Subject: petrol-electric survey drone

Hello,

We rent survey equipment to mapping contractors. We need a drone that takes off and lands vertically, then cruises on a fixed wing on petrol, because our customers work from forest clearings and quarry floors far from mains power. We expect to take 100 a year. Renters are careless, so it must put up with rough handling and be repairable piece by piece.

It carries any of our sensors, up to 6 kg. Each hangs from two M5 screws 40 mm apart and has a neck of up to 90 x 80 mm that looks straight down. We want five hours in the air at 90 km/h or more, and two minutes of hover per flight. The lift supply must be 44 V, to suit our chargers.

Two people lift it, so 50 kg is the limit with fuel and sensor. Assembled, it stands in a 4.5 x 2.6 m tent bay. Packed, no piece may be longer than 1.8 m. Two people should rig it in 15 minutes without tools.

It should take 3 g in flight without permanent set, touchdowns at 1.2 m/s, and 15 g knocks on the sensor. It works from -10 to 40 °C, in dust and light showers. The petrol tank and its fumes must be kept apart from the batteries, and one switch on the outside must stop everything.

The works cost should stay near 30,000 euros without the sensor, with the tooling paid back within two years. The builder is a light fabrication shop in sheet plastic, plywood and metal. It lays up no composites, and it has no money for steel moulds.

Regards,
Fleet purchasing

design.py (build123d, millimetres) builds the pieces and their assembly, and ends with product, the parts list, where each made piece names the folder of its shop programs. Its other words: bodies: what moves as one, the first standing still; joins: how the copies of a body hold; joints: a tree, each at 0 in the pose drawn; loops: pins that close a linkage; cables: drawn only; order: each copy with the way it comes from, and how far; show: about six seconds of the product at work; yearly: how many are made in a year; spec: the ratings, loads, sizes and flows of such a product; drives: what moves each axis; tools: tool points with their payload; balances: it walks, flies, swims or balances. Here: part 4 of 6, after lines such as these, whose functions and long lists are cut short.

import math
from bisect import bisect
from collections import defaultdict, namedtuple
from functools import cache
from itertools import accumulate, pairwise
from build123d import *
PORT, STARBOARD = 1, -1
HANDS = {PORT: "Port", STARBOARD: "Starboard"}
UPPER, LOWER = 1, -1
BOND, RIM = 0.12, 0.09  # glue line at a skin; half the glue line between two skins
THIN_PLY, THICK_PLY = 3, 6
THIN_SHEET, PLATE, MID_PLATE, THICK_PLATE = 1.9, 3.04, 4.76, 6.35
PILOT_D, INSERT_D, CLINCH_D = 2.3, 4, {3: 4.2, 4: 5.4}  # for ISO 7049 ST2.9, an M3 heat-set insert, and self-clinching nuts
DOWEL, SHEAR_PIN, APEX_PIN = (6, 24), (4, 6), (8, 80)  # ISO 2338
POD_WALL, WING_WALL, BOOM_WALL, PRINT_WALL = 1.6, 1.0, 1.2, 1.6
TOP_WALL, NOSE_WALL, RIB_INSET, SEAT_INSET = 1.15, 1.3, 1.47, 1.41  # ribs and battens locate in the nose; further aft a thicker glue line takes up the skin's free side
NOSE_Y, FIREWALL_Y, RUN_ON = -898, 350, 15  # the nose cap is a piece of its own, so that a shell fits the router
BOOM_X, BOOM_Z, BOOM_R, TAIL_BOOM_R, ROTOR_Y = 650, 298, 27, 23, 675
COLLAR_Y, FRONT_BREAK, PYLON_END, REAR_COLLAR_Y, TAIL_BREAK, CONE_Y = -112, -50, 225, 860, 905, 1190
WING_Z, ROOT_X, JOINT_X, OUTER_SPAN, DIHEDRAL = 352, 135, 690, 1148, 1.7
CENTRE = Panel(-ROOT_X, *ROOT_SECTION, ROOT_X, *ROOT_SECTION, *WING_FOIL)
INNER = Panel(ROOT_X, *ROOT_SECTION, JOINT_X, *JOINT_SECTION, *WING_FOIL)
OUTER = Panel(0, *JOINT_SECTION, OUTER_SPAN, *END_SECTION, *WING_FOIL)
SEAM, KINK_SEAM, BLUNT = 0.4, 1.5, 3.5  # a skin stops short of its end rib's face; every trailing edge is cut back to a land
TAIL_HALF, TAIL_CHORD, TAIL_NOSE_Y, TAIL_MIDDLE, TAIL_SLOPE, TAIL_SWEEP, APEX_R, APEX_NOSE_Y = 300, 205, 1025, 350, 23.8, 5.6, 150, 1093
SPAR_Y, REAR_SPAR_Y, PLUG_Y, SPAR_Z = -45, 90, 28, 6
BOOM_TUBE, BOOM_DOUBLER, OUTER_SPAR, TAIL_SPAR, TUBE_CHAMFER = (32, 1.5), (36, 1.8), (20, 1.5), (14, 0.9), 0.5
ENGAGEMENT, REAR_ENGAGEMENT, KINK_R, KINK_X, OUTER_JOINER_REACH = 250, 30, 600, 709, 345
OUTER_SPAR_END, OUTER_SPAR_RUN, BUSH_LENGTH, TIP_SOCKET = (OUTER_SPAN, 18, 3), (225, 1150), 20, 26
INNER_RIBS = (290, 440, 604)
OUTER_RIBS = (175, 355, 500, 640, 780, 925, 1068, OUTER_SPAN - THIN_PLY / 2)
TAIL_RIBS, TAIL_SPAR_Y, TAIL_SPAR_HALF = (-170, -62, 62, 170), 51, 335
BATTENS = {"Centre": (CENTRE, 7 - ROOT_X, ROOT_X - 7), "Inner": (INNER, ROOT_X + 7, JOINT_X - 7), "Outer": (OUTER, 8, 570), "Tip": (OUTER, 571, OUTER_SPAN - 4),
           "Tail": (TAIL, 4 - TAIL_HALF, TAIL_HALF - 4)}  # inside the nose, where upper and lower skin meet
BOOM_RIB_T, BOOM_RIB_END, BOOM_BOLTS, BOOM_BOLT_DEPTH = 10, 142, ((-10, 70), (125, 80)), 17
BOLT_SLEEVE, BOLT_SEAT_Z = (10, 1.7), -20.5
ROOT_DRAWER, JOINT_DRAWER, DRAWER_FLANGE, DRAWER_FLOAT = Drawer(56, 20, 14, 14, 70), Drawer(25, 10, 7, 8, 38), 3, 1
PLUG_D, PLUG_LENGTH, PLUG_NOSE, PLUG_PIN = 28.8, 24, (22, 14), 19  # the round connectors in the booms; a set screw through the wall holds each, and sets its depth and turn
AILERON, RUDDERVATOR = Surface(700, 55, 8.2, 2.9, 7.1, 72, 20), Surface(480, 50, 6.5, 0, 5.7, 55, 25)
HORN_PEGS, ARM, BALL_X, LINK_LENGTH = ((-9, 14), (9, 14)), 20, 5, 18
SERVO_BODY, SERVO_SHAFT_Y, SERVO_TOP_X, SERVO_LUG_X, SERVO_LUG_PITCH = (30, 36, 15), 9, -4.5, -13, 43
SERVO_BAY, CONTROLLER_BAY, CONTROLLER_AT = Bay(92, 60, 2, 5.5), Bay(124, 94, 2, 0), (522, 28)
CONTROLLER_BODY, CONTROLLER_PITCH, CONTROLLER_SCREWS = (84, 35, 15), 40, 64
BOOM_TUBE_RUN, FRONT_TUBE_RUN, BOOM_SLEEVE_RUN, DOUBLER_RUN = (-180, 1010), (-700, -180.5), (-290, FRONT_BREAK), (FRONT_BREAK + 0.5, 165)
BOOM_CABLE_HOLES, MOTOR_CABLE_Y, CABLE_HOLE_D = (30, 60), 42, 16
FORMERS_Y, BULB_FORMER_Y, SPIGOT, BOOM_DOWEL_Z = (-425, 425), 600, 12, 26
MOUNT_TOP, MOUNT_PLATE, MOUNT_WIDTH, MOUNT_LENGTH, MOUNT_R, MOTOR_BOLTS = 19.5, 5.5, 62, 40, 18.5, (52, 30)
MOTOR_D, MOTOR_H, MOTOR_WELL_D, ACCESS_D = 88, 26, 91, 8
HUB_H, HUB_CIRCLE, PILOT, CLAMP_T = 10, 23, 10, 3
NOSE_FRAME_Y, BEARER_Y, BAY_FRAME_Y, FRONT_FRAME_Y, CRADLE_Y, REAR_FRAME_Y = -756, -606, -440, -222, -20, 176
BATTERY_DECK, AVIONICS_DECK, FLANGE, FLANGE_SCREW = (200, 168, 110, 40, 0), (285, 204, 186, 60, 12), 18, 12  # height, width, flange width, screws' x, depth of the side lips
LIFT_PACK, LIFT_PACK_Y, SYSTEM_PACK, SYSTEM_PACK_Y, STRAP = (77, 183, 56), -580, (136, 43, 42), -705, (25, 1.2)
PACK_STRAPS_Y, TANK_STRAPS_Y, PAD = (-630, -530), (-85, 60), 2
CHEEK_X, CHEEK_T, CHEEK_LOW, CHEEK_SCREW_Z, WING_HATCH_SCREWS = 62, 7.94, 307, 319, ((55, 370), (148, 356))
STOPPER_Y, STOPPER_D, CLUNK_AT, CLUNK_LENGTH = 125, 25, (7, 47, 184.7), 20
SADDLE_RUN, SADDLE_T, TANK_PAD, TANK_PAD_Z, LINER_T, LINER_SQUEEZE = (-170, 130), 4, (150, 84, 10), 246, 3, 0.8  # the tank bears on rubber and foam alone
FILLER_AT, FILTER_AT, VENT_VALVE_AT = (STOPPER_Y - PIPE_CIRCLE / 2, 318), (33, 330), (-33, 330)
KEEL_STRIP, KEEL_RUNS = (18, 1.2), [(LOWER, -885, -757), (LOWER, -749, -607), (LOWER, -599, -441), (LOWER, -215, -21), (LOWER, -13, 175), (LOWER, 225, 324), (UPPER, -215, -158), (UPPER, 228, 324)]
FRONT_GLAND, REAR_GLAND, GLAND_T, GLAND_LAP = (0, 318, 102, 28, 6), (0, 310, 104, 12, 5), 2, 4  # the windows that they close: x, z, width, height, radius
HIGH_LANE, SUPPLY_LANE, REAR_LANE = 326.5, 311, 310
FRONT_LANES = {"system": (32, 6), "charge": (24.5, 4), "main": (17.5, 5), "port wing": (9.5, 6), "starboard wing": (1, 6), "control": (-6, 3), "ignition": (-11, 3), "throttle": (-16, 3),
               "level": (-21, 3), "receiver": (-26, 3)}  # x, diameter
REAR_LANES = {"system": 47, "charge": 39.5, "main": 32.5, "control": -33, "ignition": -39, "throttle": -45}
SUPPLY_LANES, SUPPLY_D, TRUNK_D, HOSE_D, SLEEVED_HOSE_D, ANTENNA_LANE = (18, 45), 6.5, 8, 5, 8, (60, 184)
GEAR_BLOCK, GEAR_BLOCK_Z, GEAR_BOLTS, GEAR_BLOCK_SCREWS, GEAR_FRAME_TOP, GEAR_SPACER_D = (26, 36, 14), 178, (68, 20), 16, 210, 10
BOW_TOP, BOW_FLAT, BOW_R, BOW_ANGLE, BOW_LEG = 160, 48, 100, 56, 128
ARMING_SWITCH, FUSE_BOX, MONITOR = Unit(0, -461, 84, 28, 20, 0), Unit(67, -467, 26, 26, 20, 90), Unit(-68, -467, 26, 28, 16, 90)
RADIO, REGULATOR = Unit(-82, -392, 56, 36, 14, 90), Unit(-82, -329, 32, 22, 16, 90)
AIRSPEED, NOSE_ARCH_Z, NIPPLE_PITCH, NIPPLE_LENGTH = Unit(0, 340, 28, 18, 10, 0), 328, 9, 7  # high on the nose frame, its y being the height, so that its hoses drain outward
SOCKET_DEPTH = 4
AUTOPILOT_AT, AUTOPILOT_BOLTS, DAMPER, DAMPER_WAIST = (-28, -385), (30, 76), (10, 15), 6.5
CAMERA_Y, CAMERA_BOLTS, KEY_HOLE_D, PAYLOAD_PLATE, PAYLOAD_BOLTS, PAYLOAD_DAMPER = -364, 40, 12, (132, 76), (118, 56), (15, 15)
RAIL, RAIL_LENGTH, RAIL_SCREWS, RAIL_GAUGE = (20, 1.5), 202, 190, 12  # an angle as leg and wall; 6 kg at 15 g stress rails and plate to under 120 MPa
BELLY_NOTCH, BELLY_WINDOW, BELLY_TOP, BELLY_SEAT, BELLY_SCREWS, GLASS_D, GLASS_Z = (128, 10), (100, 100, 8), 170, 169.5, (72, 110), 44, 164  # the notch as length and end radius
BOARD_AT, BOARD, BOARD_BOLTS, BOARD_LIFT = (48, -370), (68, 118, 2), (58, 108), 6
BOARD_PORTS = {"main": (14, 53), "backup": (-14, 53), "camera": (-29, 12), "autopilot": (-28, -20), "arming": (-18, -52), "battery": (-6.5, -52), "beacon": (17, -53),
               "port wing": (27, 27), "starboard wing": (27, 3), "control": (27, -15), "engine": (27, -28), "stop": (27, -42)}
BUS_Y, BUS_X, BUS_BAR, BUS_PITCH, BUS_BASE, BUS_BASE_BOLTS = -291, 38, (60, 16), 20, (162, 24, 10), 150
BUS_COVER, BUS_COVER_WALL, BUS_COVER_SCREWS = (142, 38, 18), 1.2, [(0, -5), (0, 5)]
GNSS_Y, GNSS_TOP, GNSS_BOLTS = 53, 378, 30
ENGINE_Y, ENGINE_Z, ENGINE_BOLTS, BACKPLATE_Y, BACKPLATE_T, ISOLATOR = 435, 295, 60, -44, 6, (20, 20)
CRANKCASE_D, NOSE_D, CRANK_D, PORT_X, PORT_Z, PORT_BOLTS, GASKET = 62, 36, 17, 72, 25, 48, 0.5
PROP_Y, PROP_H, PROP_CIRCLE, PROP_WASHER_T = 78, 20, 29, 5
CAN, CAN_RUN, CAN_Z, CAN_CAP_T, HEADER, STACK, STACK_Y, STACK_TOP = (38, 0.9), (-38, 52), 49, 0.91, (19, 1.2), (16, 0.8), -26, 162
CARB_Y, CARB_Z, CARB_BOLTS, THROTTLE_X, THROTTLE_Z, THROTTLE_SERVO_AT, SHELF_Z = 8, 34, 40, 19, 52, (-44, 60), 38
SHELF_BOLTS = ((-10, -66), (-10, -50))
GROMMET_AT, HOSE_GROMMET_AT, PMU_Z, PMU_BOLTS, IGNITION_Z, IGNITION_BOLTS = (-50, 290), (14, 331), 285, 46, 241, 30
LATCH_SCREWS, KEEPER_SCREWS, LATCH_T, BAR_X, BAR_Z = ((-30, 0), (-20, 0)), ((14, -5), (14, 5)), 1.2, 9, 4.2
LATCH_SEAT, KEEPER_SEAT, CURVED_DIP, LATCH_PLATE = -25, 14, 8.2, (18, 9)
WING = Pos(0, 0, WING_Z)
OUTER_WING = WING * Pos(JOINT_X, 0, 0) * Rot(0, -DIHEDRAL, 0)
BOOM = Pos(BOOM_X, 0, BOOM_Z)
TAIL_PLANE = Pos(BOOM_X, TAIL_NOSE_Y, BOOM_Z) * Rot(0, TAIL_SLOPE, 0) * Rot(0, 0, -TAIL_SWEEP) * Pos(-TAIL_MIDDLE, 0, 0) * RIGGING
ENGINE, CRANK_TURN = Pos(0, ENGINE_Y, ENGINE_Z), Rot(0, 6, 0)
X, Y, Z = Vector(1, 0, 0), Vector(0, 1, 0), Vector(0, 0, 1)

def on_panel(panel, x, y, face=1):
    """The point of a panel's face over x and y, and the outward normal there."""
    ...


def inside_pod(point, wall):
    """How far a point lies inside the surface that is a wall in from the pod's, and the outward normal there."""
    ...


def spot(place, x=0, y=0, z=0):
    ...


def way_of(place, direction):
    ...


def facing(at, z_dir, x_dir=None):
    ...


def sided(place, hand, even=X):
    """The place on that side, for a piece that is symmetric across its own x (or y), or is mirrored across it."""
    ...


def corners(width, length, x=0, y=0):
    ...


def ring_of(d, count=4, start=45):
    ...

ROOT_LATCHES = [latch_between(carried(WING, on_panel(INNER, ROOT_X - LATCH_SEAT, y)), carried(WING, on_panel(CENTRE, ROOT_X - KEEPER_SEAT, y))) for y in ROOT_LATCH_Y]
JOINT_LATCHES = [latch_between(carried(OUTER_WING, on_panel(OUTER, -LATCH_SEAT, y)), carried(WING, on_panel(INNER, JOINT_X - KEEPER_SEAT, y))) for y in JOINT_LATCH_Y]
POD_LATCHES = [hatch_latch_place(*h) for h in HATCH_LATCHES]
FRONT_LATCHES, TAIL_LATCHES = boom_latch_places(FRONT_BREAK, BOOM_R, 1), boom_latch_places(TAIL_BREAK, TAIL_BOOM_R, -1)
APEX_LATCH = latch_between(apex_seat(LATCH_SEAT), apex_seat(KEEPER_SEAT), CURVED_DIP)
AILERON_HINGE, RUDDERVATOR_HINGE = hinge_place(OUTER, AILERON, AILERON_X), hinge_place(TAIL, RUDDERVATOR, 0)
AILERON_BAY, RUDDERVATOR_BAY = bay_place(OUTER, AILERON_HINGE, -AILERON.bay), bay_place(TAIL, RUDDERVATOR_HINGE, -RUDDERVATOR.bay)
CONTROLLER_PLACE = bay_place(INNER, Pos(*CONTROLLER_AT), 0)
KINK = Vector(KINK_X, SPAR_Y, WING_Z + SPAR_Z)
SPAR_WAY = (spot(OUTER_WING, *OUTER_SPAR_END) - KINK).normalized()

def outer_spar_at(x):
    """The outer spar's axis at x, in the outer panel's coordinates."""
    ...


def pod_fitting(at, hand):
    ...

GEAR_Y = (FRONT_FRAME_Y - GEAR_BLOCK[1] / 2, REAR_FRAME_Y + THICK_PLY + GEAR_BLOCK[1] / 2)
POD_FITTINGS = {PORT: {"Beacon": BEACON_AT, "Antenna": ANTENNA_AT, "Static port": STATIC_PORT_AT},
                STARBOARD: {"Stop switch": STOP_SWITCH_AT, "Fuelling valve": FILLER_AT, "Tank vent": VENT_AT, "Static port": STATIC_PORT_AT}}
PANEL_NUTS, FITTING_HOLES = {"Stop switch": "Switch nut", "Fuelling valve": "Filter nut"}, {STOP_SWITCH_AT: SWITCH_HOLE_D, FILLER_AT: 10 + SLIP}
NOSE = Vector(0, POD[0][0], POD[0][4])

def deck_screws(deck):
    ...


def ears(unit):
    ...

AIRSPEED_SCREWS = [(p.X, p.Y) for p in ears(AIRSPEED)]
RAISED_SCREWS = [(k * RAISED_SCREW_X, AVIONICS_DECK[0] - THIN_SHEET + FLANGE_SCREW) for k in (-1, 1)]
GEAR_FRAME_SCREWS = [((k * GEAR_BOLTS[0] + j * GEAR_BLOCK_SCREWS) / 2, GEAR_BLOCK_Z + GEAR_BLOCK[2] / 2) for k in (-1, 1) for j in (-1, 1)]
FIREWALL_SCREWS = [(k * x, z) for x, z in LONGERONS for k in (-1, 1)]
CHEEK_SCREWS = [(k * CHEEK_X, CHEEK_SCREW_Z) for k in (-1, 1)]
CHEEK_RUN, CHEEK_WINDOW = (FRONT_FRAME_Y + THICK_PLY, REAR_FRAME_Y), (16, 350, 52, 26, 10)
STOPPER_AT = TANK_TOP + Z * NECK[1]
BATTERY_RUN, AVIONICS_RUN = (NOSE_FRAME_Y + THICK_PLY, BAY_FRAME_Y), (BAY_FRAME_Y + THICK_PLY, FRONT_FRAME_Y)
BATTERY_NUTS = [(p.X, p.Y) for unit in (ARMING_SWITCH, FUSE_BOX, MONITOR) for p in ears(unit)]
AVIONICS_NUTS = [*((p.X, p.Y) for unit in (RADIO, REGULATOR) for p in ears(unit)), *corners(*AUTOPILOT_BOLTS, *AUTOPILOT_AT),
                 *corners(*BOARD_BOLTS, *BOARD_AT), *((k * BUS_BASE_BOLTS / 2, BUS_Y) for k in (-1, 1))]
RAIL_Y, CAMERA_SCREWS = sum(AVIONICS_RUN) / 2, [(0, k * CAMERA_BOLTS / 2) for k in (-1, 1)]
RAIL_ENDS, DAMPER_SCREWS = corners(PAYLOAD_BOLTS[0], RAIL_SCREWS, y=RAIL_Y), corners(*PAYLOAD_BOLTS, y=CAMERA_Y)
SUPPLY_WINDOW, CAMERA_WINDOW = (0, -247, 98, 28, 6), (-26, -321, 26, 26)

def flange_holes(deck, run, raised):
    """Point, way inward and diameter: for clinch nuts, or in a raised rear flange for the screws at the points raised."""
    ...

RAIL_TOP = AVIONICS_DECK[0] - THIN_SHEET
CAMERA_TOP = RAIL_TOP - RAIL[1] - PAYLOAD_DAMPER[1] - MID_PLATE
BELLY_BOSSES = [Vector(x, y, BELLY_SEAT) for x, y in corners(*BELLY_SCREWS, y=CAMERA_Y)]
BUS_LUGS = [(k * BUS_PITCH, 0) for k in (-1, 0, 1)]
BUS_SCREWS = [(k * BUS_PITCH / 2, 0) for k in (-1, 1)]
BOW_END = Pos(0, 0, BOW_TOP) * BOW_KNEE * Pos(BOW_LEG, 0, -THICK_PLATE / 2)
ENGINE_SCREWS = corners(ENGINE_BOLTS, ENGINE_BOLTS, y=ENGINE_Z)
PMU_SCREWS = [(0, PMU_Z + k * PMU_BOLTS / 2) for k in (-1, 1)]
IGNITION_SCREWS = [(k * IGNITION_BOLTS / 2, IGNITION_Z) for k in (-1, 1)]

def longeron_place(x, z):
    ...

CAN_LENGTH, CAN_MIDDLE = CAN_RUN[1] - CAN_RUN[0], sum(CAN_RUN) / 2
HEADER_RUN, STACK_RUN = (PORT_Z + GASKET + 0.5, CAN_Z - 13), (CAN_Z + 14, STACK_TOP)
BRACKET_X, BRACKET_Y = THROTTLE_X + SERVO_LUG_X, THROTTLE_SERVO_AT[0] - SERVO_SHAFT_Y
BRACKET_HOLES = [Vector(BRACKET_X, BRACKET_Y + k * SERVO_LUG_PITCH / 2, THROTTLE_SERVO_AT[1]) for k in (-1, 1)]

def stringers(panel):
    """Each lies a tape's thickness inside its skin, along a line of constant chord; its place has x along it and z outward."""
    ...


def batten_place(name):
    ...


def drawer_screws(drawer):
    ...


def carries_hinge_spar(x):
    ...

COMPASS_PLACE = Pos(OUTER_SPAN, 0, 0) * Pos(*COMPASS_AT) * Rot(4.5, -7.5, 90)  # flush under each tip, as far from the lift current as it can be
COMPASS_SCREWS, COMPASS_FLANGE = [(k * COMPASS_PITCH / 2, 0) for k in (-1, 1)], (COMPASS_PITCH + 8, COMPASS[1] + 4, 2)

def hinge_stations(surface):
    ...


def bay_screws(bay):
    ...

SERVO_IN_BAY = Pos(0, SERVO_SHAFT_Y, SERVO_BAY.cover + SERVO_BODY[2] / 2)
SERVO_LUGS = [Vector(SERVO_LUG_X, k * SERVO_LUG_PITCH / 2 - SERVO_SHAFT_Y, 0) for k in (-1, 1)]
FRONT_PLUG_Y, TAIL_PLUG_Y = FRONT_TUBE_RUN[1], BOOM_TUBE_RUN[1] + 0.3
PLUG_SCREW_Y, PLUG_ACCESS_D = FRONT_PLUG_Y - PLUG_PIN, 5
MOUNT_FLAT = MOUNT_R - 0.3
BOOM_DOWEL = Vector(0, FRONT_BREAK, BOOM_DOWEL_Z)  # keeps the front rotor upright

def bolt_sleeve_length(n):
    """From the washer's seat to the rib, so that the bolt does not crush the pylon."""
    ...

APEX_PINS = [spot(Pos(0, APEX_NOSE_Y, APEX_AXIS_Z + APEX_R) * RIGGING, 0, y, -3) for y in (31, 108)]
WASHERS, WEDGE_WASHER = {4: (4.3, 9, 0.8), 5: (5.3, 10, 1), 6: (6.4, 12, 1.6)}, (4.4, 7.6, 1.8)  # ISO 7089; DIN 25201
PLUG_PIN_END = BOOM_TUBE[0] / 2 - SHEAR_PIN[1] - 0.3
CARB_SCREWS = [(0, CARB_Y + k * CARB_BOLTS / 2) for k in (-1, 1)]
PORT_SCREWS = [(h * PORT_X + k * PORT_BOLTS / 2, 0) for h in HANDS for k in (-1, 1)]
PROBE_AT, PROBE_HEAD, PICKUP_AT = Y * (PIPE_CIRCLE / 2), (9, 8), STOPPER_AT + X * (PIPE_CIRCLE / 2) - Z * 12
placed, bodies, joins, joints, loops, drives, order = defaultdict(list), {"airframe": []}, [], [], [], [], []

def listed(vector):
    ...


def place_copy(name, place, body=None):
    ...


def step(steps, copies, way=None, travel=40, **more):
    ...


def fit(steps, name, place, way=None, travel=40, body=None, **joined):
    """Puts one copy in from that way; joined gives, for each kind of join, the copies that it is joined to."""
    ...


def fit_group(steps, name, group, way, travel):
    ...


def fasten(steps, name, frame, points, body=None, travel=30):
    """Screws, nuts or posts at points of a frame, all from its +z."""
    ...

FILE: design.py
def fasten_along_y(steps, name, points, y, way, washer=None):
    """Screws at points x, z of a frame's face, on washers if these have a size."""
    frame = facing((0, y, 0), Y * way, X)
    points = [(x, -way * z) for x, z in points]
    if washer:
        fasten(steps, f"Washer M{washer}", frame, points)
        frame *= Pos(0, 0, WASHERS[washer][2])
    fasten(steps, name, frame, points)


def strap(steps, name, place, held, slotted=()):
    copy = place_copy(name, place)
    joins.extend([*([copy, other, "tie"] for other in held), *([copy, other, "linked"] for other in slotted)])
    step(steps, [copy], in_place="tied")


def lay_seal(name, skins):
    copy = place_copy(name, Location())
    joins.extend([copy, skin, "glue"] for skin in skins)
    step(order, [copy], in_place="threaded")


def in_pod(point):
    return inside_pod(point, POD_WALL)[0] > 0.9 * BOND


def under_top(panel, frame):
    """Tells whether a point lies a glue line or more under the panel's upper skin."""
    def inside(point):
        local = spot(frame.inverse(), abs(point.X), point.Y, point.Z)
        at, normal = on_panel(panel, local.X, local.Y)
        return (at - local).dot(normal) > TOP_WALL + 1.4 * BOND
    return inside


def back_latches(steps, skin, latches, part, inside, hands):
    """Bonds a tapped plate inside the skin under each latch (part 0) or keeper (1); being flat, it rests on its ends."""
    seat = (Pos(LATCH_SEAT, 0, 0), Pos(KEEPER_SEAT, 0, 0) * Rot(0, 0, 90))[part] * Pos(0, 0, -TOP_WALL)
    for place in (sided(pair[part], hand, Y) * seat for pair in latches for hand in hands):
        while not all(inside(spot(place, *at)) for at in corners(LATCH_PLATE[0] - 1.5, 2)):
            place *= Pos(0, 0, -0.01)
        fit(steps, "Latch plate", place * Pos(0, 0, -MID_PLATE), -way_of(place, Z), 12, glue=[skin])


def fit_latch(steps, pair, screw, name="Draw latch"):
    latch_place, keeper_place = pair
    step(steps, [place_copy(name, latch_place), place_copy("Latch keeper", keeper_place)], way_of(latch_place, Z), 20)
    fasten(steps, screw, keeper_place * Pos(0, 0, LATCH_T), KEEPER_SCREWS, travel=15)
    fasten(steps, screw, latch_place * Pos(0, 0, LATCH_T), LATCH_SCREWS, travel=20)


def add_hinge(name, on, frame, axis, throw=None):
    joints.append({"name": name, "type": "hinge", "on": on, "moves": name, "at": listed(frame.position), "axis": listed(way_of(frame, axis)),
                   **({"range": [-throw, throw]} if throw else {})})


def fit_pushrod(steps, name, shaft, pivot, throw, servo):
    """A parallelogram from the servo's arm to the lever that turns about pivot; both frames have x along the axes and the arms toward -z."""
    ends = [frame * Pos(BALL_X, 0, -ARM) for frame in (shaft, pivot)]
    run, across = ends[1].position - ends[0].position, way_of(pivot, X)
    rod_body, length = name + " rod", round(run.length - LINK_LENGTH)
    group = []
    fit(group, f"Pushrod M3x{length}", facing(ends[0].position + run / 2 + run.normalized() * (length / 2), run), body=rod_body)
    for end, way, ball_body in zip(ends, (run, -run), (name + " servo", name)):
        link = place_copy("Ball link", facing(end.position, across.cross(way), across), rod_body)
        step(group, [link, place_copy("Link ball", end, ball_body)], -way, 15)
    fit_group(steps, rod_body, group, across, 12)
    add_hinge(name + " servo", "airframe", shaft, X)
    add_hinge(rod_body, name + " servo", ends[0], X)
    add_hinge(name, "airframe", pivot, X, throw)
    loops.append({"between": [rod_body, name], "at": listed(ends[1].position), "axis": listed(across)})
    drives.append({"joint": name, "by": servo, "rated": 2, "peak": 3, "speed": 400})
    heads = [facing(spot(end, BALL_X - 1.5), across) for end in ends]
    fasten(steps, "Cap screw M3x10", heads[0], [(0, 0)], name + " servo", 14)
    return heads[1]


def fit_servo(steps, name, case_place, arm_place, way):
    servo = [place_copy("Servo", case_place), place_copy("Servo arm", arm_place, name + " servo")]
    step(steps, servo, way, 45)
    return servo


def fit_surface(steps, kind, surface, name, hinge, bay, spar):
    """The control surface on its hinges, its servo on the bay's cover, and the pushrod."""
    group = []
    blade = fit(group, kind, hinge, body=name)
    fit(group, kind + " horn", hinge, -way_of(hinge, Z), 15, name, glue=[blade])
    for x in hinge_stations(surface):
        fork, tongue = place_copy("Hinge fork", hinge * Pos(x, 0, 0)), place_copy("Hinge tongue", hinge * Pos(x, 0, 0), name)
        joins.extend([[fork, spar, "glue"], [tongue, blade, "glue"]])
        step(group, [fork, tongue], -way_of(hinge, Y), 25)
    fit_group(steps, name, group, way_of(hinge, Y), 80)

    group, case = [], bay * SERVO_IN_BAY
    shaft = facing(case.position, way_of(hinge, Z), way_of(hinge, X))
    fit(group, "Servo cover", bay)
    servo = fit_servo(group, name, case, shaft, way_of(bay, Z))
    fasten(group, "Tapping screw 2.9x9.5", facing(spot(case, SERVO_LUG_X + 2), way_of(case, X), way_of(case, Y)), [(p.Y, 0) for p in SERVO_LUGS], travel=12)
    fit_group(steps, name + " bay", group, -way_of(bay, Z), 40)
    fasten(steps, "Tapping screw 2.9x9.5", bay * Rot(180, 0, 0), bay_screws(SERVO_BAY))
    head = fit_pushrod(steps, name, shaft, hinge, surface.throw, servo)
    fasten(steps, "Cap screw M3x16", head, [(0, 0)], name, 18)
    fasten(steps, "Lock nut M3", head * Pos(0, 0, -BALL_X * 2) * Rot(180, 0, 0), [(0, 0)], name, 10)


def fit_box(steps, name, unit, deck):
    frame = Pos(unit.x, unit.y, deck[0]) * Rot(0, 0, unit.turn)
    fit(steps, name, frame, Z)
    fasten(steps, "Button screw M3x6", Pos(0, 0, deck[0] + 2), [(p.X, p.Y) for p in ears(unit)])


def tray_steps(name, deck, run, nuts, raised=()):
    steps = []
    tray_copy = fit(steps, name, Location())
    for at, way, d in flange_holes(deck, run, raised):
        if d == CLINCH_D[4]:
            fit(steps, "Clinch nut M4", facing(at + way * THIN_SHEET, way), way, 10, press=[tray_copy])
    under = fasten(steps, "Clinch nut M3", Pos(0, 0, deck[0] - THIN_SHEET) * Rot(180, 0, 0), [(x, -y) for x, y in nuts], travel=10)
    joins.extend([nut, tray_copy, "press"] for nut in under)
    return steps


def avionics_steps():
    steps, deck = tray_steps("Avionics tray", AVIONICS_DECK, AVIONICS_RUN, AVIONICS_NUTS, RAISED_SCREWS), Pos(0, 0, AVIONICS_DECK[0])
    for name, opening in (("Tray edging", SUPPLY_WINDOW), ("Tray grommet", CAMERA_WINDOW)):
        fit(steps, name, deck * Pos(*opening[:2], -THIN_SHEET / 2), Z, 10)
    for hand, turn in ((PORT, Rot(0, 180, 0)), (STARBOARD, Rot(180, 0, 0))):
        fit(steps, "Payload rail", Pos(hand * (PAYLOAD_BOLTS[0] / 2 + RAIL_GAUGE), RAIL_Y, RAIL_TOP) * turn, -Z)
    under_rails = Pos(0, 0, RAIL_TOP - RAIL[1]) * Rot(0, 180, 0)
    fasten(steps, "Button screw M4x10", deck, RAIL_ENDS)
    fasten(steps, "Lock nut M4", under_rails, RAIL_ENDS)
    fasten(steps, "Payload damper", under_rails, DAMPER_SCREWS)
    fasten(steps, "Button screw M4x8", deck, DAMPER_SCREWS)
    fit(steps, "Payload plate", Pos(0, CAMERA_Y, CAMERA_TOP), -Z)
    fasten(steps, "Button screw M4x10", Pos(0, 0, CAMERA_TOP) * Rot(0, 180, 0), DAMPER_SCREWS)
    for name, unit in (("Radio", RADIO), ("Backup regulator", REGULATOR)):
        fit_box(steps, name, unit, AVIONICS_DECK)
    for post, lift, name, thick, at, bolts in (("Damper", DAMPER[1], "Autopilot", 2, AUTOPILOT_AT, AUTOPILOT_BOLTS),
                                               ("Board spacer", BOARD_LIFT, "Power board", BOARD[2], BOARD_AT, BOARD_BOLTS)):
        fasten(steps, post, deck * Pos(*at), corners(*bolts))
        fit(steps, name, deck * Pos(*at, lift), Z)
        fasten(steps, "Button screw M3x6", deck * Pos(*at, lift + thick), corners(*bolts))
    fit(steps, "Bus base", deck * Pos(0, BUS_Y), Z)
    fasten(steps, "Button screw M3x14", deck * Pos(0, BUS_Y, BUS_BASE[2]), [(k * BUS_BASE_BOLTS / 2, 0) for k in (-1, 1)])
    for hand in HANDS:
        bar = deck * Pos(hand * BUS_X, BUS_Y, BUS_BASE[2])
        fit(steps, "Bus bar", bar, Z)
        fasten(steps, "Tapping screw 2.9x13", bar * Pos(0, 0, THICK_PLATE), BUS_SCREWS)
        for x, _ in BUS_LUGS:
            fit(steps, "Feed lug" if x else "Cable lug", bar * Pos(x, 0, THICK_PLATE), Z)
        fasten(steps, "Button screw M5x8", bar * Pos(0, 0, THICK_PLATE + 1.5), BUS_LUGS)
    fit(steps, "Bus cover", deck * Pos(0, BUS_Y, BUS_BASE[2]), Z)
    fasten(steps, "Tapping screw 2.9x8", deck * Pos(0, BUS_Y, BUS_BASE[2] + BUS_COVER[2] + BUS_COVER_WALL), BUS_COVER_SCREWS)
    return steps


def gear_frames(steps, end, y, way, opening):
    """A wing frame with its gland, and a gear frame, which hold a bow's two blocks between them; y is the face toward the tank."""
    frame = fit(steps, f"{end} wing frame", Location())
    fit(steps, f"{end} gland", Pos(opening[0], y + GLAND_T * (way < 0), opening[1]) * Rot(90, 0, 0), -Y * way, glue=[frame])
    blocks = [fit(steps, "Gear block", Pos(hand * GEAR_BOLTS[0] / 2, GEAR_Y[way > 0], GEAR_BLOCK_Z), Y * way, glue=[frame]) for hand in HANDS]
    fasten_along_y(steps, "Button screw M4x18", GEAR_FRAME_SCREWS, y, -way, 4)
    second = fit(steps, f"{end} gear frame", Location(), Y * way, glue=blocks)
    fasten_along_y(steps, "Button screw M4x18", GEAR_FRAME_SCREWS, y + way * (GEAR_BLOCK[1] + 2 * THICK_PLY), way, 4)
    return [frame, second]


DRAWERS = {"Socket": ("Root", ROOT_DRAWER, ROOT_X), "Plug": ("Root", ROOT_DRAWER, ROOT_X), "Joint socket": ("Joint", JOINT_DRAWER, JOINT_X), "Joint plug": ("Joint", JOINT_DRAWER, JOINT_X)}


def drawer_frames(name, hand):
    """The connector's place, and the same with its z into the panel."""
    place = sided(plug_place(DRAWERS[name][2]), hand)
    return place, place * Rot(180 * name.lower().endswith("plug"), 0, 0)


def fit_drawer(steps, name, hand):
    """Screws half a connector into the end of a panel that is already closed."""
    place, back = drawer_frames(name, hand)
    fit(steps, name, place, -way_of(back, Z), 45)
    fasten(steps, "Button screw M3x8", back * Pos(0, 0, THICK_PLY - DRAWER_FLANGE) * Rot(180, 0, 0), drawer_screws(DRAWERS[name][1]))


def fit_end_rib(steps, name, x, hand, connector, way, travel, glue):
    """With the connector's seat, whose knurled inserts are pressed into the ply wet with epoxy."""
    (kind, drawer, _), back, group = DRAWERS[connector], drawer_frames(connector, hand)[1], []
    rib_copy = fit(group, name, WING * Pos(hand * x, 0, 0), glue=glue)
    seat = fit(group, f"{kind} connector seat", back * Pos(0, 0, THICK_PLY), way_of(back, Z), 15, glue=[rib_copy])
    for at in drawer_screws(drawer):
        fit(group, "Wood insert", back * Pos(*at, 2 * THICK_PLY), way_of(back, Z), 15, press=[seat])
    fit_group(steps, rib_copy + " with seat", group, way, travel)
    return rib_copy


def fit_battens(steps, names, frame, ribs, hand=PORT):
    """Each is bonded to the ribs that it passes, of those given as x and copy."""
    return [fit(steps, f"{name} nose batten", frame * sided(batten_place(name), hand), -way_of(frame, Y), 20,
                glue=[copy for x, copy in ribs if BATTENS[name][1] < x < BATTENS[name][2]]) for name in names]


def fit_stringers(steps, panel, frame, ribs, hand):
    """Lets the stringers into the ribs, given as x and copy, and returns their tapes for each face."""
    laid = {UPPER: [], LOWER: []}
    for s in stringers(panel):
        place = sided(frame * s.place, hand)
        stringer = fit(steps, f"{s.kind} stringer", place, way_of(place, Z), 15, glue=[copy for x, copy in ribs if x < s.reach])
        laid[s.face].append(tape := place_copy(f"{s.kind} stringer tape", place))
        joins.append([tape, stringer, "glue"])
    for face, tapes in laid.items():
        step(steps, tapes, Z * face, 15)
    return laid


AIRSPEED_PLACE = facing((AIRSPEED.x, NOSE_FRAME_Y, AIRSPEED.y), -Y, X)


def build_pod():
    frames = gear_frames(order, "Front", FRONT_FRAME_Y + THICK_PLY, -1, FRONT_GLAND)
    front_face = FRONT_FRAME_Y + THICK_PLY
    for x, z in RAISED_SCREWS:
        fit(order, "Frame insert", facing((x, front_face, z), Y), Y, 15, press=frames[:1])
    fit(order, "Antenna gland", facing((ANTENNA_LANE[0], front_face, ANTENNA_LANE[1]), Y), Y, 15, glue=frames[:1])
    fit(order, "Tank pad", facing((0, front_face, TANK_PAD_Z), Y, -X), Y, glue=frames[:1])
    cheeks = [fit(order, "Wing cheek", Pos(hand * CHEEK_X, 0, 0), Y) for hand in HANDS]
    for hand, cheek in zip(HANDS, cheeks):
        fit(order, "Cheek edging", facing((hand * CHEEK_X, *CHEEK_WINDOW[:2]), X, Y), X * hand, 15)
        fit(order, "Tank saddle", Pos(hand * CHEEK_X, sum(SADDLE_RUN) / 2, CHEEK_LOW), -Z, 15, glue=[cheek])
    fasten_along_y(order, "Button screw M5x20", CHEEK_SCREWS, FRONT_FRAME_Y, -1, 5)
    fit_group(order, "avionics", avionics_steps(), -Y, 40)
    fasten_along_y(order, "Button screw M4x8", RAISED_SCREWS, FRONT_FRAME_Y - THIN_SHEET, -1)
    frames.append(fit(order, "Bay frame", Location(), -Y))
    fasten_along_y(order, "Button screw M4x12", deck_screws(AVIONICS_DECK), BAY_FRAME_Y, -1, 4)
    fit_group(order, "battery deck", tray_steps("Battery tray", BATTERY_DECK, BATTERY_RUN, BATTERY_NUTS), -Y, 40)
    fasten_along_y(order, "Button screw M4x12", deck_screws(BATTERY_DECK), BAY_FRAME_Y + THICK_PLY, 1, 4)
    for name, unit in (("Arming switch", ARMING_SWITCH), ("Fuse box", FUSE_BOX), ("Battery monitor", MONITOR)):
        fit_box(order, name, unit, BATTERY_DECK)
    frames.append(fit(order, "Nose frame", Location(), -Y))
    fasten_along_y(order, "Button screw M4x12", deck_screws(BATTERY_DECK), NOSE_FRAME_Y, -1, 4)
    for x, z in AIRSPEED_SCREWS:
        fit(order, "Wood insert", facing((x, NOSE_FRAME_Y, z), -Y), -Y, 15, press=frames[-1:])
    fit(order, "Airspeed sensor", AIRSPEED_PLACE, -Y)
    fasten_along_y(order, "Button screw M3x6", AIRSPEED_SCREWS, NOSE_FRAME_Y - 2, -1)
    frames.append(fit(order, "Battery bearer", Location(), -Z))
    group = []
    frames += gear_frames(group, "Rear", REAR_FRAME_Y, 1, REAR_GLAND)
    fasten_along_y(group, "Fuel filter", [FILTER_AT], REAR_FRAME_Y, -1)
    fasten_along_y(group, "Vent valve", [VENT_VALVE_AT], REAR_FRAME_Y, -1)
    fasten_along_y(group, "Filter nut", [FILTER_AT, VENT_VALVE_AT], REAR_FRAME_Y + THICK_PLY, 1)
    longerons = [fit(group, "Longeron", longeron_place(*at), Y) for at in FIREWALL_SCREWS]
    fasten_along_y(group, "Button screw M4x18", FIREWALL_SCREWS, REAR_FRAME_Y, -1, 4)
    rear_frame = frames[-2]
    fit(group, "Tank pad", facing((0, REAR_FRAME_Y, TANK_PAD_Z), -Y, X), -Y, glue=[rear_frame])
    fit_group(order, "rear frame", group, Y, 40)
    fasten_along_y(order, "Button screw M5x20", CHEEK_SCREWS, REAR_FRAME_Y + THICK_PLY, 1, 5)
    frames.append(fit(order, "Firewall ring", Location(), Y, glue=longerons))
    tank = fit(order, "Fuel tank", Location(), -Z, 160)
    for y in TANK_STRAPS_Y:
        strap(order, "Tank strap", Pos(0, y, 0), [tank], cheeks)
    group = []
    frames.append(fit(group, "Tank cradle", Location()))
    fit(group, "Cradle liner", Location(), Z, 100, glue=frames[-1:])
    fit_group(order, "cradle", group, -Z, 110)

    shells = []
    for hand in (STARBOARD, PORT):
        group = []
        shells.append(shell := fit(group, f"{HANDS[hand]} pod shell", Location(), glue=frames + shells))
        back_latches(group, shell, POD_LATCHES, 0, in_pod, [hand])
        if hand == STARBOARD:
            frames += [fit(group, f"Keel strip {n + 1}", Location(), -Z * face, 10, glue=shells) for n, (face, _, _) in enumerate(KEEL_RUNS)]
        for name, at in POD_FITTINGS[hand].items():
            place = pod_fitting(at, hand)
            if name in PANEL_NUTS:
                fit(group, name, place, way_of(place, Z), 40)
                fit(group, PANEL_NUTS[name], place * Rot(180, 0, 0) * Pos(0, 0, POD_WALL + (2 if name == "Stop switch" else 5) * BOND), -way_of(place, Z), 35)
            else:
                fit(group, name, place, way_of(place, Z), 25, glue=[shell])
        fit_group(order, f"{HANDS[hand]} shell".lower(), group, X * hand, 140)
        if hand == STARBOARD:
            frames.append(fit(order, "Nose cap", Location(), X, 100, glue=shells))
            fit(order, "Pitot", facing(NOSE, -Y), -Y, glue=frames[-1:])
            group = []
            frames.append(fit(group, "Belly frame", Location(), glue=shells))
            for at in BELLY_BOSSES:
                fit(group, "Insert", facing(at, -Z), -Z, 15, press=frames[-1:])
            fit_group(order, "belly frame", group, X, 160)
    lay_seal("Hatch seal", shells)

    for y in GEAR_Y:
        fasten(order, "Gear spacer", Pos(0, y, GEAR_BLOCK_Z) * Rot(180, 0, 0), corners(*GEAR_BOLTS))
        bow = fit(order, "Gear bow", Pos(0, y, BOW_TOP), -Z)
        fasten(order, "Cap screw M5x35", Pos(0, y, BOW_TOP - THICK_PLATE) * Rot(180, 0, 0), corners(*GEAR_BOLTS), travel=40)
        for turn in (0, 180):
            place = Pos(0, y, 0) * Rot(0, 0, turn) * BOW_END
            fit(order, "Gear foot", place, way_of(place, X), 25, glue=[bow])

    lower = fit(order, "Centre lower skin", WING, Z, 70, glue=shells)
    bead = place_copy("Bulkhead seal", Location())
    joins.extend([bead, other, "glue"] for other in (rear_frame, lower))
    step(order, [bead], in_place="poured")
    tubes = [fit(order, name, WING * Pos(0, y, SPAR_Z), X, 480, glue=cheeks) for name, y in (("Centre joiner", SPAR_Y), ("Rear joiner", REAR_SPAR_Y))]
    ribs = [fit_end_rib(order, "Centre rib", ROOT_X - THICK_PLY / 2, hand, "Socket", X * hand, 280, [lower, *tubes]) for hand in HANDS]
    batten = fit(order, "Centre nose batten", WING * batten_place("Centre"), Y + Z, 15, glue=[lower])
    group = []
    upper = fit(group, "Centre upper skin", WING, glue=[lower, batten, *ribs])
    back_latches(group, upper, ROOT_LATCHES, 1, under_top(CENTRE, WING), HANDS)
    fit(group, "Wing hatch seal", Location(), -Z, 20, glue=[upper])
    fit_group(order, "centre top", group, Z, 50)
    fit(order, "Wing fairing", Location(), Z - Y * 2, 80, glue=[*shells, upper])
    for hand in HANDS:
        fit_drawer(order, "Socket", hand)

    # All that petrol wets goes in, and comes out, by the wing hatch
    bladder = place_copy("Fuel bladder", Location())
    step(order, [bladder], in_place="opened")
    joins.append([clunk := place_copy("Clunk", facing(CLUNK_AT, Y)), bladder, "rests"])
    step(order, [clunk], path=[[-CLUNK_AT[0], STOPPER_Y - CLUNK_AT[1] - CLUNK_LENGTH / 2, 15], [0, 0, 200]])
    stopper = fit(order, "Tank stopper", Pos(STOPPER_AT), Z, 90, press=[bladder])
    fit(order, "Level probe", Pos(STOPPER_AT + PROBE_AT), Z, 200, press=[stopper])


def plug_place(x):
    """The plug of the panel outboard of x; its socket has the same place."""
    return facing((x, PLUG_Y, WING_Z + SPAR_Z), -X, Y)


def exhaust_steps(hand):
    steps, frame = [], ENGINE * Pos(hand * PORT_X, 0, 0)
    can = fit(steps, "Muffler can", frame * Pos(0, CAN_MIDDLE, CAN_Z))
    for y, way in zip(CAN_RUN, (-Y, Y)):
        fit(steps, "Muffler cap", facing(spot(frame, 0, y, CAN_Z), way), way, weld=[can])  # TIG
    fit(steps, "Exhaust stack", frame * Pos(0, STACK_Y, sum(STACK_RUN) / 2), Z, weld=[can])
    header = fit(steps, "Exhaust header", frame * Pos(0, 0, sum(HEADER_RUN) / 2), -Z, weld=[can])
    fit(steps, "Exhaust flange", frame * Pos(0, 0, PORT_Z + GASKET), -Z, weld=[header])
    return steps


def build_engine():
    wall, inner = [], FIREWALL_Y - PLATE
    fit(wall, "Firewall", Location())
    fit(wall, "Ignition box", facing((0, FIREWALL_Y, IGNITION_Z), Y, X), Y)
    fasten_along_y(wall, "Button screw M4x8", IGNITION_SCREWS, inner, -1)
    fasten_along_y(wall, "Isolator", ENGINE_SCREWS, FIREWALL_Y, 1)
    fasten_along_y(wall, "Lock nut M5", ENGINE_SCREWS, inner, -1)
    fit(wall, "Power unit", facing((0, inner, PMU_Z), -Y, Z), -Y)
    fasten_along_y(wall, "Button screw M4x8", PMU_SCREWS, FIREWALL_Y, 1)
    for name, at in (("Grommet", GROMMET_AT), ("Hose grommet", HOSE_GROMMET_AT)):
        fasten_along_y(wall, name, [at], FIREWALL_Y, 1)
    fasten_along_y(wall, "Engine standoff", ENGINE_SCREWS, FIREWALL_Y + ISOLATOR[1], 1)
    fit_group(order, "firewall", wall, Y, 100)
    fasten_along_y(order, "Cap screw M4x12", FIREWALL_SCREWS, FIREWALL_Y, 1)

    crank = ENGINE * CRANK_TURN
    engine = [place_copy("Engine", ENGINE), place_copy("Crankshaft", crank, "pusher")]
    step(order, engine, Y, 60)
    fasten_along_y(order, "Cap screw M5x14", ENGINE_SCREWS, ENGINE_Y + BACKPLATE_Y + BACKPLATE_T, 1)
    fit(order, "Key", crank, way_of(crank, Z), 15, "pusher")
    alternator = [place_copy("Alternator stator", ENGINE), place_copy("Alternator rotor", crank, "pusher")]
    joins.append([alternator[0], engine[0], "press"])
    step(order, alternator, Y, 90)
    add_hinge("pusher", "airframe", ENGINE, Y)
    drives.append({"joint": "pusher", "by": engine, "rated": 5, "peak": 7, "speed": 7500 * 6})

    lever, shaft = (ENGINE * Pos(THROTTLE_X, y, z) * Rot(180, 0, 0) for y, z in ((CARB_Y, THROTTLE_Z), THROTTLE_SERVO_AT))
    fit(order, "Throttle bracket", ENGINE, Z)
    fasten(order, "Button screw M4x8", ENGINE * Pos(0, 0, SHELF_Z + PLATE), SHELF_BOLTS)
    servo = [place_copy("Servo", shaft * Rot(180, 0, 0)), place_copy("Servo arm", shaft, "throttle servo")]
    step(order, servo, path=[[25, 0, 0], [0, 0, 60]])
    fasten(order, "Cap screw M3x5", facing(spot(ENGINE, BRACKET_X + 2, 0, THROTTLE_SERVO_AT[1]), X, Y), [(p.Y, 0) for p in BRACKET_HOLES], travel=10)
    step(order, [place_copy("Carburettor", ENGINE), place_copy("Throttle lever", lever, "throttle")], Z)
    fasten(order, "Cap screw M4x10", ENGINE * Pos(0, 0, CARB_Z + 4), CARB_SCREWS)
    fasten(order, "Cap screw M3x10", fit_pushrod(order, "throttle", shaft, lever, 37.5, servo), [(0, 0)], "throttle", 14)

    for hand in HANDS:
        fit(order, "Exhaust gasket", ENGINE * Pos(hand * PORT_X, 0, PORT_Z), Z)
        fit_group(order, f"{HANDS[hand]} exhaust".lower(), exhaust_steps(hand), Z, 40)
    flange = ENGINE * Pos(0, 0, PORT_Z + GASKET + PLATE)
    fasten(order, "Wedge washer", flange, PORT_SCREWS)
    fasten(order, "Cap screw M4x12", flange * Pos(0, 0, WEDGE_WASHER[2]), PORT_SCREWS)


ROTOR_PLACES = {}


def fit_lift_drive(steps, name, boom, y, tube_copy, shell_name, fittings, hand):
    """Mount, shells and motor at y on a boom's tube."""
    at = boom * Pos(0, y, 0)
    mount = fit(steps, "Motor mount", at, Y * math.copysign(1, y), 60 if y < 0 else 380, glue=[tube_copy])
    fit(steps, "Dowel 4x6", at * Pos(0, 0, -MOUNT_FLAT), -Z, 15, glue=[mount, tube_copy])
    for hole in (y - math.copysign(MOTOR_CABLE_Y, y), *BOOM_CABLE_HOLES * (y > 0)):
        fit(steps, "Cable bush", boom * Pos(0, hole, (BOOM_DOUBLER if hole in BOOM_CABLE_HOLES else BOOM_TUBE)[0] / 2), Z, glue=[tube_copy])
    if y > 0:
        fittings.append(fit(steps, "Rear collar", boom, Y, 180, glue=[tube_copy]))
    lower = fit(steps, f"{shell_name} boom lower shell", boom, -Z, 50, glue=fittings)
    fit(steps, f"{shell_name} boom upper shell", boom, Z, 50, glue=[lower, *fittings])
    base = at * Pos(0, 0, MOUNT_TOP)
    motor = [place_copy("Motor stator", base), place_copy("Motor bell", base, name)]
    step(steps, motor, Z)
    fasten(steps, "Cap screw M4x12", base * Pos(0, 0, -MOUNT_PLATE) * Rot(180, 0, 0), corners(*MOTOR_BOLTS), travel=70)
    add_hinge(name, "airframe", base, Z)
    drives.append({"joint": name, "by": motor, "rated": 3.5, "peak": 7, "speed": 6400 * 6})
    ROTOR_PLACES[name] = (base * Pos(0, 0, MOTOR_H), hand * y > 0)  # diagonal rotors turn the same way


def fit_boom_connector(steps, name, boom, y, way, travel=40, screw=6):
    """Slides a plug or a socket into a finished boom, and locks it by a sunk set screw of that length; way is where the plug points, along y."""
    place, side = facing(spot(boom, 0, y), Y * way, X * way), -1 if name.endswith("plug") else 1
    fit(steps, name, place, Y * (-side * way), travel)
    fit(steps, f"Set screw M4x{screw}", facing(spot(place, 0, PLUG_PIN_END + screw, side * PLUG_PIN), -Z), -Z, 25)

def boom_steps(hand, front):
    steps, boom, side = [], sided(BOOM, hand), HANDS[hand]
    run = FRONT_TUBE_RUN if front else BOOM_TUBE_RUN
    tube_copy = fit(steps, "Front boom tube" if front else "Boom tube", boom * Pos(0, sum(run) / 2, 0))
    if front:
        group = []
        sleeve = fit(group, "Boom sleeve", boom * Pos(0, (sum(BOOM_SLEEVE_RUN) - SEAM) / 2, 0))
        mouths = (BOOM_SLEEVE_RUN[0] + BUSH_LENGTH, PLUG_SCREW_Y - PLUG_ACCESS_D, BOOM_TUBE_RUN[0] + BUSH_LENGTH + 2, FRONT_BREAK - SEAM)
        bushes = [fit(group, "Joiner bush", facing(spot(boom, 0, y), Y), Y, round(FRONT_BREAK - y) + 30, glue=[sleeve]) for y in mouths]
        joins.extend([bush, tube_copy, "glue"] for bush in bushes[:2])
        fit_group(steps, sleeve + " with bushes", group, Y, 130)
        fittings = [fit(steps, f"{side} boom collar", boom, Y, 90, glue=[sleeve]), fit(steps, "Boom former", boom * Pos(0, FORMERS_Y[0], 0), -Y, 300, glue=[tube_copy]),
                    fit(steps, "Front bulb former", boom * Pos(0, -BULB_FORMER_Y, 0), -Y, 120, glue=[tube_copy])]
        fit_lift_drive(steps, f"front {side.lower()} rotor", boom, -ROTOR_Y, tube_copy, "Front", fittings, hand)
        fit_boom_connector(steps, "Boom plug", boom, FRONT_PLUG_Y, 1, 170)
    else:
        doubler = fit(steps, "Boom doubler", boom * Pos(0, sum(DOUBLER_RUN) / 2, 0), -Y, 360, glue=[tube_copy])
        fittings = [fit(steps, f"{side} pylon", boom, Y, 1080, glue=[tube_copy, doubler]), fit(steps, "Boom former", boom * Pos(0, FORMERS_Y[1], 0), Y, 610, glue=[tube_copy]),
                    fit(steps, "Rear bulb former", boom * Pos(0, BULB_FORMER_Y, 0), Y, 430, glue=[tube_copy])]
        fit(steps, "Dowel 6x24", facing(spot(boom, *BOOM_DOWEL) + Y * (DOWEL[1] / 2), -Y), -Y, 20, glue=fittings[:1])
        for n, (y, _) in enumerate(BOOM_BOLTS):
            fit(steps, ("Front", "Rear")[n] + " bolt sleeve", boom * Pos(0, y, BOLT_SEAT_Z + bolt_sleeve_length(n) / 2), -Z, 80, glue=[fittings[0], tube_copy, doubler])
        fit_lift_drive(steps, f"rear {side.lower()} rotor", boom, ROTOR_Y, tube_copy, "Rear", fittings, hand)
        for name, y, way in (("Boom socket", FRONT_PLUG_Y, 1), ("Tail socket", TAIL_PLUG_Y, -1)):
            fit_boom_connector(steps, name, boom, y, way)
    return steps


def close_panel(steps, name, frame, inside, bay, latches, hand, laid=None):
    """Bonds the lower skin with its bay frame, then the upper with its latch plates; laid gives the stringers' tapes of each."""
    group, up, laid = [], way_of(frame, Z), laid or {UPPER: [], LOWER: []}
    lower = fit(group, f"{name} lower skin", frame, glue=[*inside, *laid[LOWER]])
    fit(group, *bay, up, glue=[lower])
    fit_group(steps, lower + " with frame", group, -up, 50)
    group = []
    upper = fit(group, f"{name} upper skin", frame, glue=[lower, *inside, *laid[UPPER]])
    for row in latches:
        back_latches(group, upper, *row, [hand])
    if latches:
        fit_group(steps, upper + " with plates", group, up, 50)
    else:
        step(steps, [upper], up, 50)


def inner_panel_steps(hand):
    steps, side, out, middle = [], HANDS[hand], X * hand, (ROOT_X + JOINT_X) / 2
    spar = fit(steps, "Inner spar", WING * Pos(hand * middle, SPAR_Y, SPAR_Z))
    deep = ENGAGEMENT - BUSH_LENGTH - 2
    for end, way in ((ROOT_X, -out), (JOINT_X, out)):
        for depth in (deep, SEAM):
            fit(steps, "Joiner bush", facing(spot(WING, hand * end, SPAR_Y, SPAR_Z) - way * depth, way), way, round(depth) + 30, glue=[spar])
    ribs = [fit_end_rib(steps, "Inner root rib", ROOT_X + THICK_PLY / 2, hand, "Plug", -out, 40, [spar])]
    rows = [*((f"Inner rib {n + 1}", x) for n, x in enumerate(INNER_RIBS)), ("Boom rib", BOOM_X)]
    ribs += [fit(steps, name, WING * Pos(hand * x, 0, 0), out, JOINT_X + 20 - round(x), glue=[spar]) for name, x in rows]
    ribs.append(fit_end_rib(steps, "Inner end rib", JOINT_X - THICK_PLY / 2, hand, "Joint socket", out, 40, [spar]))
    rear = fit(steps, "Inner rear spar", WING * Pos(hand * middle, REAR_SPAR_Y, SPAR_Z), out, 580, glue=ribs)
    fit(steps, "Rear bush", facing((hand * (ROOT_X + SEAM), REAR_SPAR_Y, WING_Z + SPAR_Z), -out), -out, glue=[rear])
    fit(steps, "Rear pin", facing((hand * JOINT_X, REAR_SPAR_Y, WING_Z + SPAR_Z), out), out, glue=[rear])
    thin = list(zip(INNER_RIBS, ribs[1:]))
    inside, laid = ribs + fit_battens(steps, ["Inner"], WING, thin, hand), fit_stringers(steps, INNER, WING, thin, hand)
    bay, top = sided(WING * CONTROLLER_PLACE, hand), under_top(INNER, WING)
    close_panel(steps, f"{side} inner", WING, inside, (f"{side} controller frame", bay), [(ROOT_LATCHES, 0, top), (JOINT_LATCHES, 1, top)], hand, laid)
    for name in ("Plug", "Joint socket"):
        fit_drawer(steps, name, hand)
    group = []
    fit(group, "Controller plate", bay)
    fasten(group, "Controller", bay * Pos(0, 0, CONTROLLER_BAY.cover), [(0, k * CONTROLLER_PITCH / 2) for k in (-1, 1)])
    fasten(group, "Button screw M3x6", bay * Rot(180, 0, 0), corners(CONTROLLER_SCREWS, CONTROLLER_PITCH))
    fit_group(steps, f"{side.lower()} controllers", group, -way_of(bay, Z), 40)
    fasten(steps, "Tapping screw 2.9x9.5", bay * Rot(180, 0, 0), bay_screws(CONTROLLER_BAY))
    fit_group(steps, f"{side.lower()} boom", boom_steps(hand, False), -Z, 90)
    for y, length in BOOM_BOLTS:
        seat = sided(BOOM, hand) * Pos(0, y, BOLT_SEAT_Z) * Rot(180, 0, 0)
        for name, z in (("Washer M6", 0), (f"Cap screw M6x{length}", WASHERS[6][2])):
            fasten(steps, name, seat, [(0, 0, z)], travel=100)
    return steps


def outer_panel_steps(hand):
    steps, side, frame = [], HANDS[hand], sided(OUTER_WING, hand)
    out = Vector(hand * SPAR_WAY.X, SPAR_WAY.Y, SPAR_WAY.Z)
    on_spar = lambda x: sided(facing(spot(OUTER_WING, *outer_spar_at(x)), SPAR_WAY), hand)
    joiner = fit(steps, "Outer joiner", sided(facing(KINK, Vector(0, SPAR_WAY.Y, SPAR_WAY.Z), X), hand, Y))
    ribs = [fit_end_rib(steps, "Outer root rib", JOINT_X + THICK_PLY / 2, hand, "Joint plug", -X * hand, 280, [joiner])]
    group = []
    spar = fit(group, "Outer spar", on_spar(sum(OUTER_SPAR_RUN) / 2 + 10) * Rot(0, 90, 0))
    for x in (OUTER_RIBS[1] - BUSH_LENGTH + 5, OUTER_SPAR_RUN[0] + 15):
        fit(group, "Spar bush", on_spar(x), -out, 140, glue=[spar, joiner])
    fit_group(steps, f"{side.lower()} outer spar", group, out, 150)
    for n, x in enumerate(OUTER_RIBS):
        ribs.append(fit(steps, f"Outer rib {n + 1}", frame * Pos(hand * x, 0, 0), out, OUTER_SPAN + 40 - round(x), glue=[joiner if n < 2 else spar]))
    hinge, bay = (sided(OUTER_WING * place, hand) for place in (AILERON_HINGE, AILERON_BAY))
    hinge_spar_copy = fit(steps, "Aileron spar", hinge, way_of(hinge, Y), 80, glue=[r for r, x in zip(ribs[1:], OUTER_RIBS) if carries_hinge_spar(x)])
    thin = list(zip(OUTER_RIBS[:-1], ribs[1:]))
    inside, laid = ribs + fit_battens(steps, ["Outer", "Tip"], frame, thin, hand), fit_stringers(steps, OUTER, OUTER_WING, thin, hand)
    close_panel(steps, f"{side} outer", frame, inside, (f"{side} servo frame", bay), [(JOINT_LATCHES, 0, under_top(OUTER, OUTER_WING))], hand, laid)
    fit_drawer(steps, "Joint plug", hand)
    fit(steps, f"{side} wing tip", frame, out, glue=[ribs[-1], spar])
    compass = sided(OUTER_WING * COMPASS_PLACE, hand, Y)
    fit(steps, "Compass", compass, -way_of(compass, Z), 20)
    fasten(steps, "Tapping screw 2.9x8", compass * Rot(180, 0, 0), COMPASS_SCREWS)  # A2 stainless, which is not magnetic
    fit_surface(steps, "Aileron", AILERON, f"{side.lower()} aileron", hinge, bay, hinge_spar_copy)
    return steps


def tail_half_steps(hand):
    steps, side, frame, boom = [], HANDS[hand], sided(TAIL_PLANE, hand), sided(BOOM, hand)
    down = way_of(frame, X) * hand
    spar = fit(steps, "Tail spar", frame * Pos(0, TAIL_SPAR_Y, 0))
    end = TAIL_HALF - THIN_PLY / 2
    ribs = [fit(steps, "Tail rib" if x in TAIL_RIBS else "Tail end rib", frame * Pos(x, 0, 0), way_of(frame, X), TAIL_SPAR_HALF + 20 - round(x), glue=[spar]) for x in (-end, *TAIL_RIBS, end)]
    hinge = frame * RUDDERVATOR_HINGE
    hinge_spar_copy = fit(steps, "Ruddervator spar", hinge, way_of(hinge, Y), 80, glue=ribs[1:-1])
    battens = fit_battens(steps, ["Tail"], frame, list(zip(TAIL_RIBS, ribs[1:])))
    close_panel(steps, "Tail", frame, [*ribs, *battens, hinge_spar_copy], ("Tail servo frame", frame * RUDDERVATOR_BAY), [], hand)
    group = []
    root = fit(group, f"{side} tail root", boom, glue=[spar, ribs[::hand][-1]])
    fit(group, f"{side} tail cone", boom, Y, 70, glue=[root])
    fit_group(steps, f"{side.lower()} tail boom", group, down, 60)
    fit_boom_connector(steps, "Tail plug", boom, TAIL_PLUG_Y, -1, 140, 12)
    apex = fit(steps, f"{side} apex", Location(), -down, 60, glue=[spar, ribs[::hand][0]])
    if hand == PORT:
        for at in APEX_PINS:
            fit(steps, "Dowel 8x80", facing(at + X * (APEX_PIN[1] / 2), -X), -X, 50, glue=[apex])
    fit_surface(steps, "Ruddervator", RUDDERVATOR, f"{side.lower()} ruddervator", hinge, frame * RUDDERVATOR_BAY, hinge_spar_copy)
    return steps


def rig():
    for hand, side in HANDS.items():
        boom = sided(BOOM, hand)
        for name, steps, latches in (("inner", inner_panel_steps(hand), ROOT_LATCHES), ("outer", outer_panel_steps(hand), JOINT_LATCHES)):
            fit_group(order, f"{side.lower()} {name} panel", steps, X * hand, ENGAGEMENT + 30)
            for pair in latches:
                fit_latch(order, [sided(place, hand, Y) for place in pair], "Button screw M3x8")
        fit_group(order, f"{side.lower()} front boom", boom_steps(hand, True), -Y, 160)
        for pair in FRONT_LATCHES:
            fit_latch(order, [boom * place for place in pair], "Tapping screw 2.9x8")
    tail = tail_half_steps(PORT)
    fit_group(tail, "starboard tail half", tail_half_steps(STARBOARD), -X, 50)
    fit_latch(tail, APEX_LATCH, "Tapping screw 2.9x8", "Curved draw latch")
    fit_group(order, "tail", tail, Y, 140)
    for hand in HANDS:
        for pair in TAIL_LATCHES:
            fit_latch(order, [sided(BOOM, hand) * place for place in pair], "Tapping screw 2.9x8")


def ready_for_flight():
    for name, (place, clockwise) in ROTOR_PLACES.items():
        fit(order, "Clockwise rotor" if clockwise else "Anticlockwise rotor", place, Z, body=name)
        fit(order, "Rotor clamp", place * Pos(0, 0, HUB_H), Z, body=name)
        fasten(order, "Button screw M4x18", place * Pos(0, 0, HUB_H + CLAMP_T), ring_of(HUB_CIRCLE), name)
    hub = ENGINE * CRANK_TURN * facing((0, PROP_Y + PROP_H, 0), -Y, X)
    fit(order, "Pusher propeller", hub, Y, body="pusher")
    fit(order, "Propeller washer", hub * Rot(180, 0, 0), Y, body="pusher")
    fasten(order, "Lock nut M10", hub * Rot(180, 0, 0) * Pos(0, 0, PROP_WASHER_T), [(0, 0)], "pusher")
    fasten(order, "Cap screw M5x35", hub * Rot(180, 0, 0) * Pos(0, 0, PROP_WASHER_T), ring_of(PROP_CIRCLE), "pusher", 40)

    plate = Pos(0, CAMERA_Y, CAMERA_TOP)
    fit(order, "Camera", plate, -Z, 130)
    fasten(order, "Button screw M5x12", plate * Pos(0, 0, MID_PLATE), CAMERA_SCREWS, travel=120)
    group = []
    cover = fit(group, "Belly cover", Location())
    fit(group, "Camera glass", Pos(0, CAMERA_Y, GLASS_Z), Z, glue=[cover])
    fit_group(order, "belly cover", group, -Z, 30)
    fasten(order, "Button screw M3x8", Pos(0, CAMERA_Y, BELLY_SEAT - 3) * Rot(180, 0, 0), corners(*BELLY_SCREWS))

    deck = Pos(0, 0, BATTERY_DECK[0])
    for name, y in (("Lift battery pad", LIFT_PACK_Y), ("System battery pad", SYSTEM_PACK_Y)):
        fit(order, name, deck * Pos(0, y), Z, 200, glue=["Battery tray-1"])
    packs = [fit(order, "Lift battery", deck * Pos(hand * (LIFT_PACK[0] / 2), LIFT_PACK_Y, PAD), Z, 200) for hand in HANDS]
    for y in PACK_STRAPS_Y:
        strap(order, "Lift battery strap", deck * Pos(0, y), packs)
    system = fit(order, "System battery", deck * Pos(0, SYSTEM_PACK_Y, PAD), Z, 200)
    strap(order, "System battery strap", deck * Pos(0, SYSTEM_PACK_Y) * Rot(0, 0, 90), [system])

    group = []
    fit(group, "Wing hatch", Location())
    fit(group, "Satellite receiver", Pos(0, GNSS_Y, GNSS_TOP), -Z)
    fasten(group, "Button screw M3x8", Pos(0, GNSS_Y, GNSS_TOP + 2.5), [(k * GNSS_BOLTS / 2, 0) for k in (-1, 1)])
    fit_group(order, "wing hatch", group, Z, 50)
    fasten(order, "Button screw M3x12", Pos(0, 0, 6), [(k * CHEEK_X, y, z) for y, z in WING_HATCH_SCREWS for k in (-1, 1)])
    group = []
    hatch = fit(group, "Nose hatch", Location())
    back_latches(group, hatch, POD_LATCHES, 1, in_pod, HANDS)
    fit_group(order, "nose hatch", group, Z, 140)
    for hand in HANDS:
        for pair in POD_LATCHES:
            fit_latch(order, [sided(place, hand, Y) for place in pair], "Button screw M3x8", "Curved draw latch")


build_pod()
build_engine()
rig()
ready_for_flight()


# Harness and hoses

CABLES, BEND = [], 3.4
RED, SLEEVED, GREY, ORANGE, FUEL_HOSE, AIR_HOSE = (f"{colour} rubber" for colour in ("red", "black", "grey", "orange", "yellow", "white"))
LOW_LANE = 323  # over the tank's straps and under the wing


def cable(d, finish, *turns, hands=(PORT,)):
    """Straight runs between the turns, which are rounded to a little over three diameters."""
    for hand in hands:
        points = [Vector(hand * x, y, z) for x, y, z in turns]
        ways = [(b - a).normalized() for a, b in pairwise(points)]
        through = [(points[0], ways[0])]
        for turn, (before, after) in zip(points[1:], pairwise(ways)):
            reach = BEND * d * math.tan(math.radians(before.get_angle(after) / 2))
            through += [(turn - before * reach, before), (turn + after * reach, after)]
        through.append((points[-1], ways[-1]))
        CABLES.append({"d": d, "finish": finish, "through": [["airframe", [round(v, 2) for v in at], listed(way)] for at, way in through]})


def servo_lead(*turns):
    """Supply, signal and return, side by side."""
    turns, pitch = [Vector(turn) for turn in turns], Vector(0.9, 0.9, 0.9)
    first, last = (pitch.project_to_plane(Plane((0, 0, 0), z_dir=b - a)) for a, b in (turns[:2], turns[-2:]))
    for k, colour in ((-1, RED), (0, ORANGE), (1, SLEEVED)):
        cable(1.4, colour, turns[0] + first * k, *(turn + pitch * k for turn in turns[1:-1]), turns[-1] + last * k)


def rising(x, y, foot, top):
    """Out of a socket that faces up, as far as the first turn."""
    return [(x, y, foot), (x, y, top)]


def from_board(port, top, shift=0):
    x, y = BOARD_PORTS[port]
    return rising(BOARD_AT[0] + x, BOARD_AT[1] + y + shift, AVIONICS_DECK[0] + BOARD_LIFT + BOARD[2], top)


def into_unit(unit, along, top, deck=AVIONICS_DECK):
    at = spot(Pos(unit.x, unit.y) * Rot(0, 0, unit.turn), along)
    return rising(at.X, at.Y, deck[0] + unit.height - SOCKET_DEPTH, top)[::-1]


def from_autopilot(x, y, top):
    return rising(AUTOPILOT_AT[0] + x, AUTOPILOT_AT[1] + y, AVIONICS_DECK[0] + DAMPER[1] + 12, top)


def to_lane(name, port=None, shift=0):
    """From the power board, slantwise over the bus cover to the lead's own hole in the front gland."""
    start, x = from_board(port or name, HIGH_LANE, shift), FRONT_LANES[name][0]
    return [*start, (x, start[0][0] + start[0][1] - x, HIGH_LANE)]


def over_tank(name):
    """Past the tank's stopper, and through the rear gland."""
    x, aft_x = FRONT_LANES[name][0], REAR_LANES[name]
    return [(x, 42, HIGH_LANE), (aft_x, 80, LOW_LANE), (aft_x, 108, REAR_LANE), (aft_x, REAR_FRAME_Y + 20, REAR_LANE)]
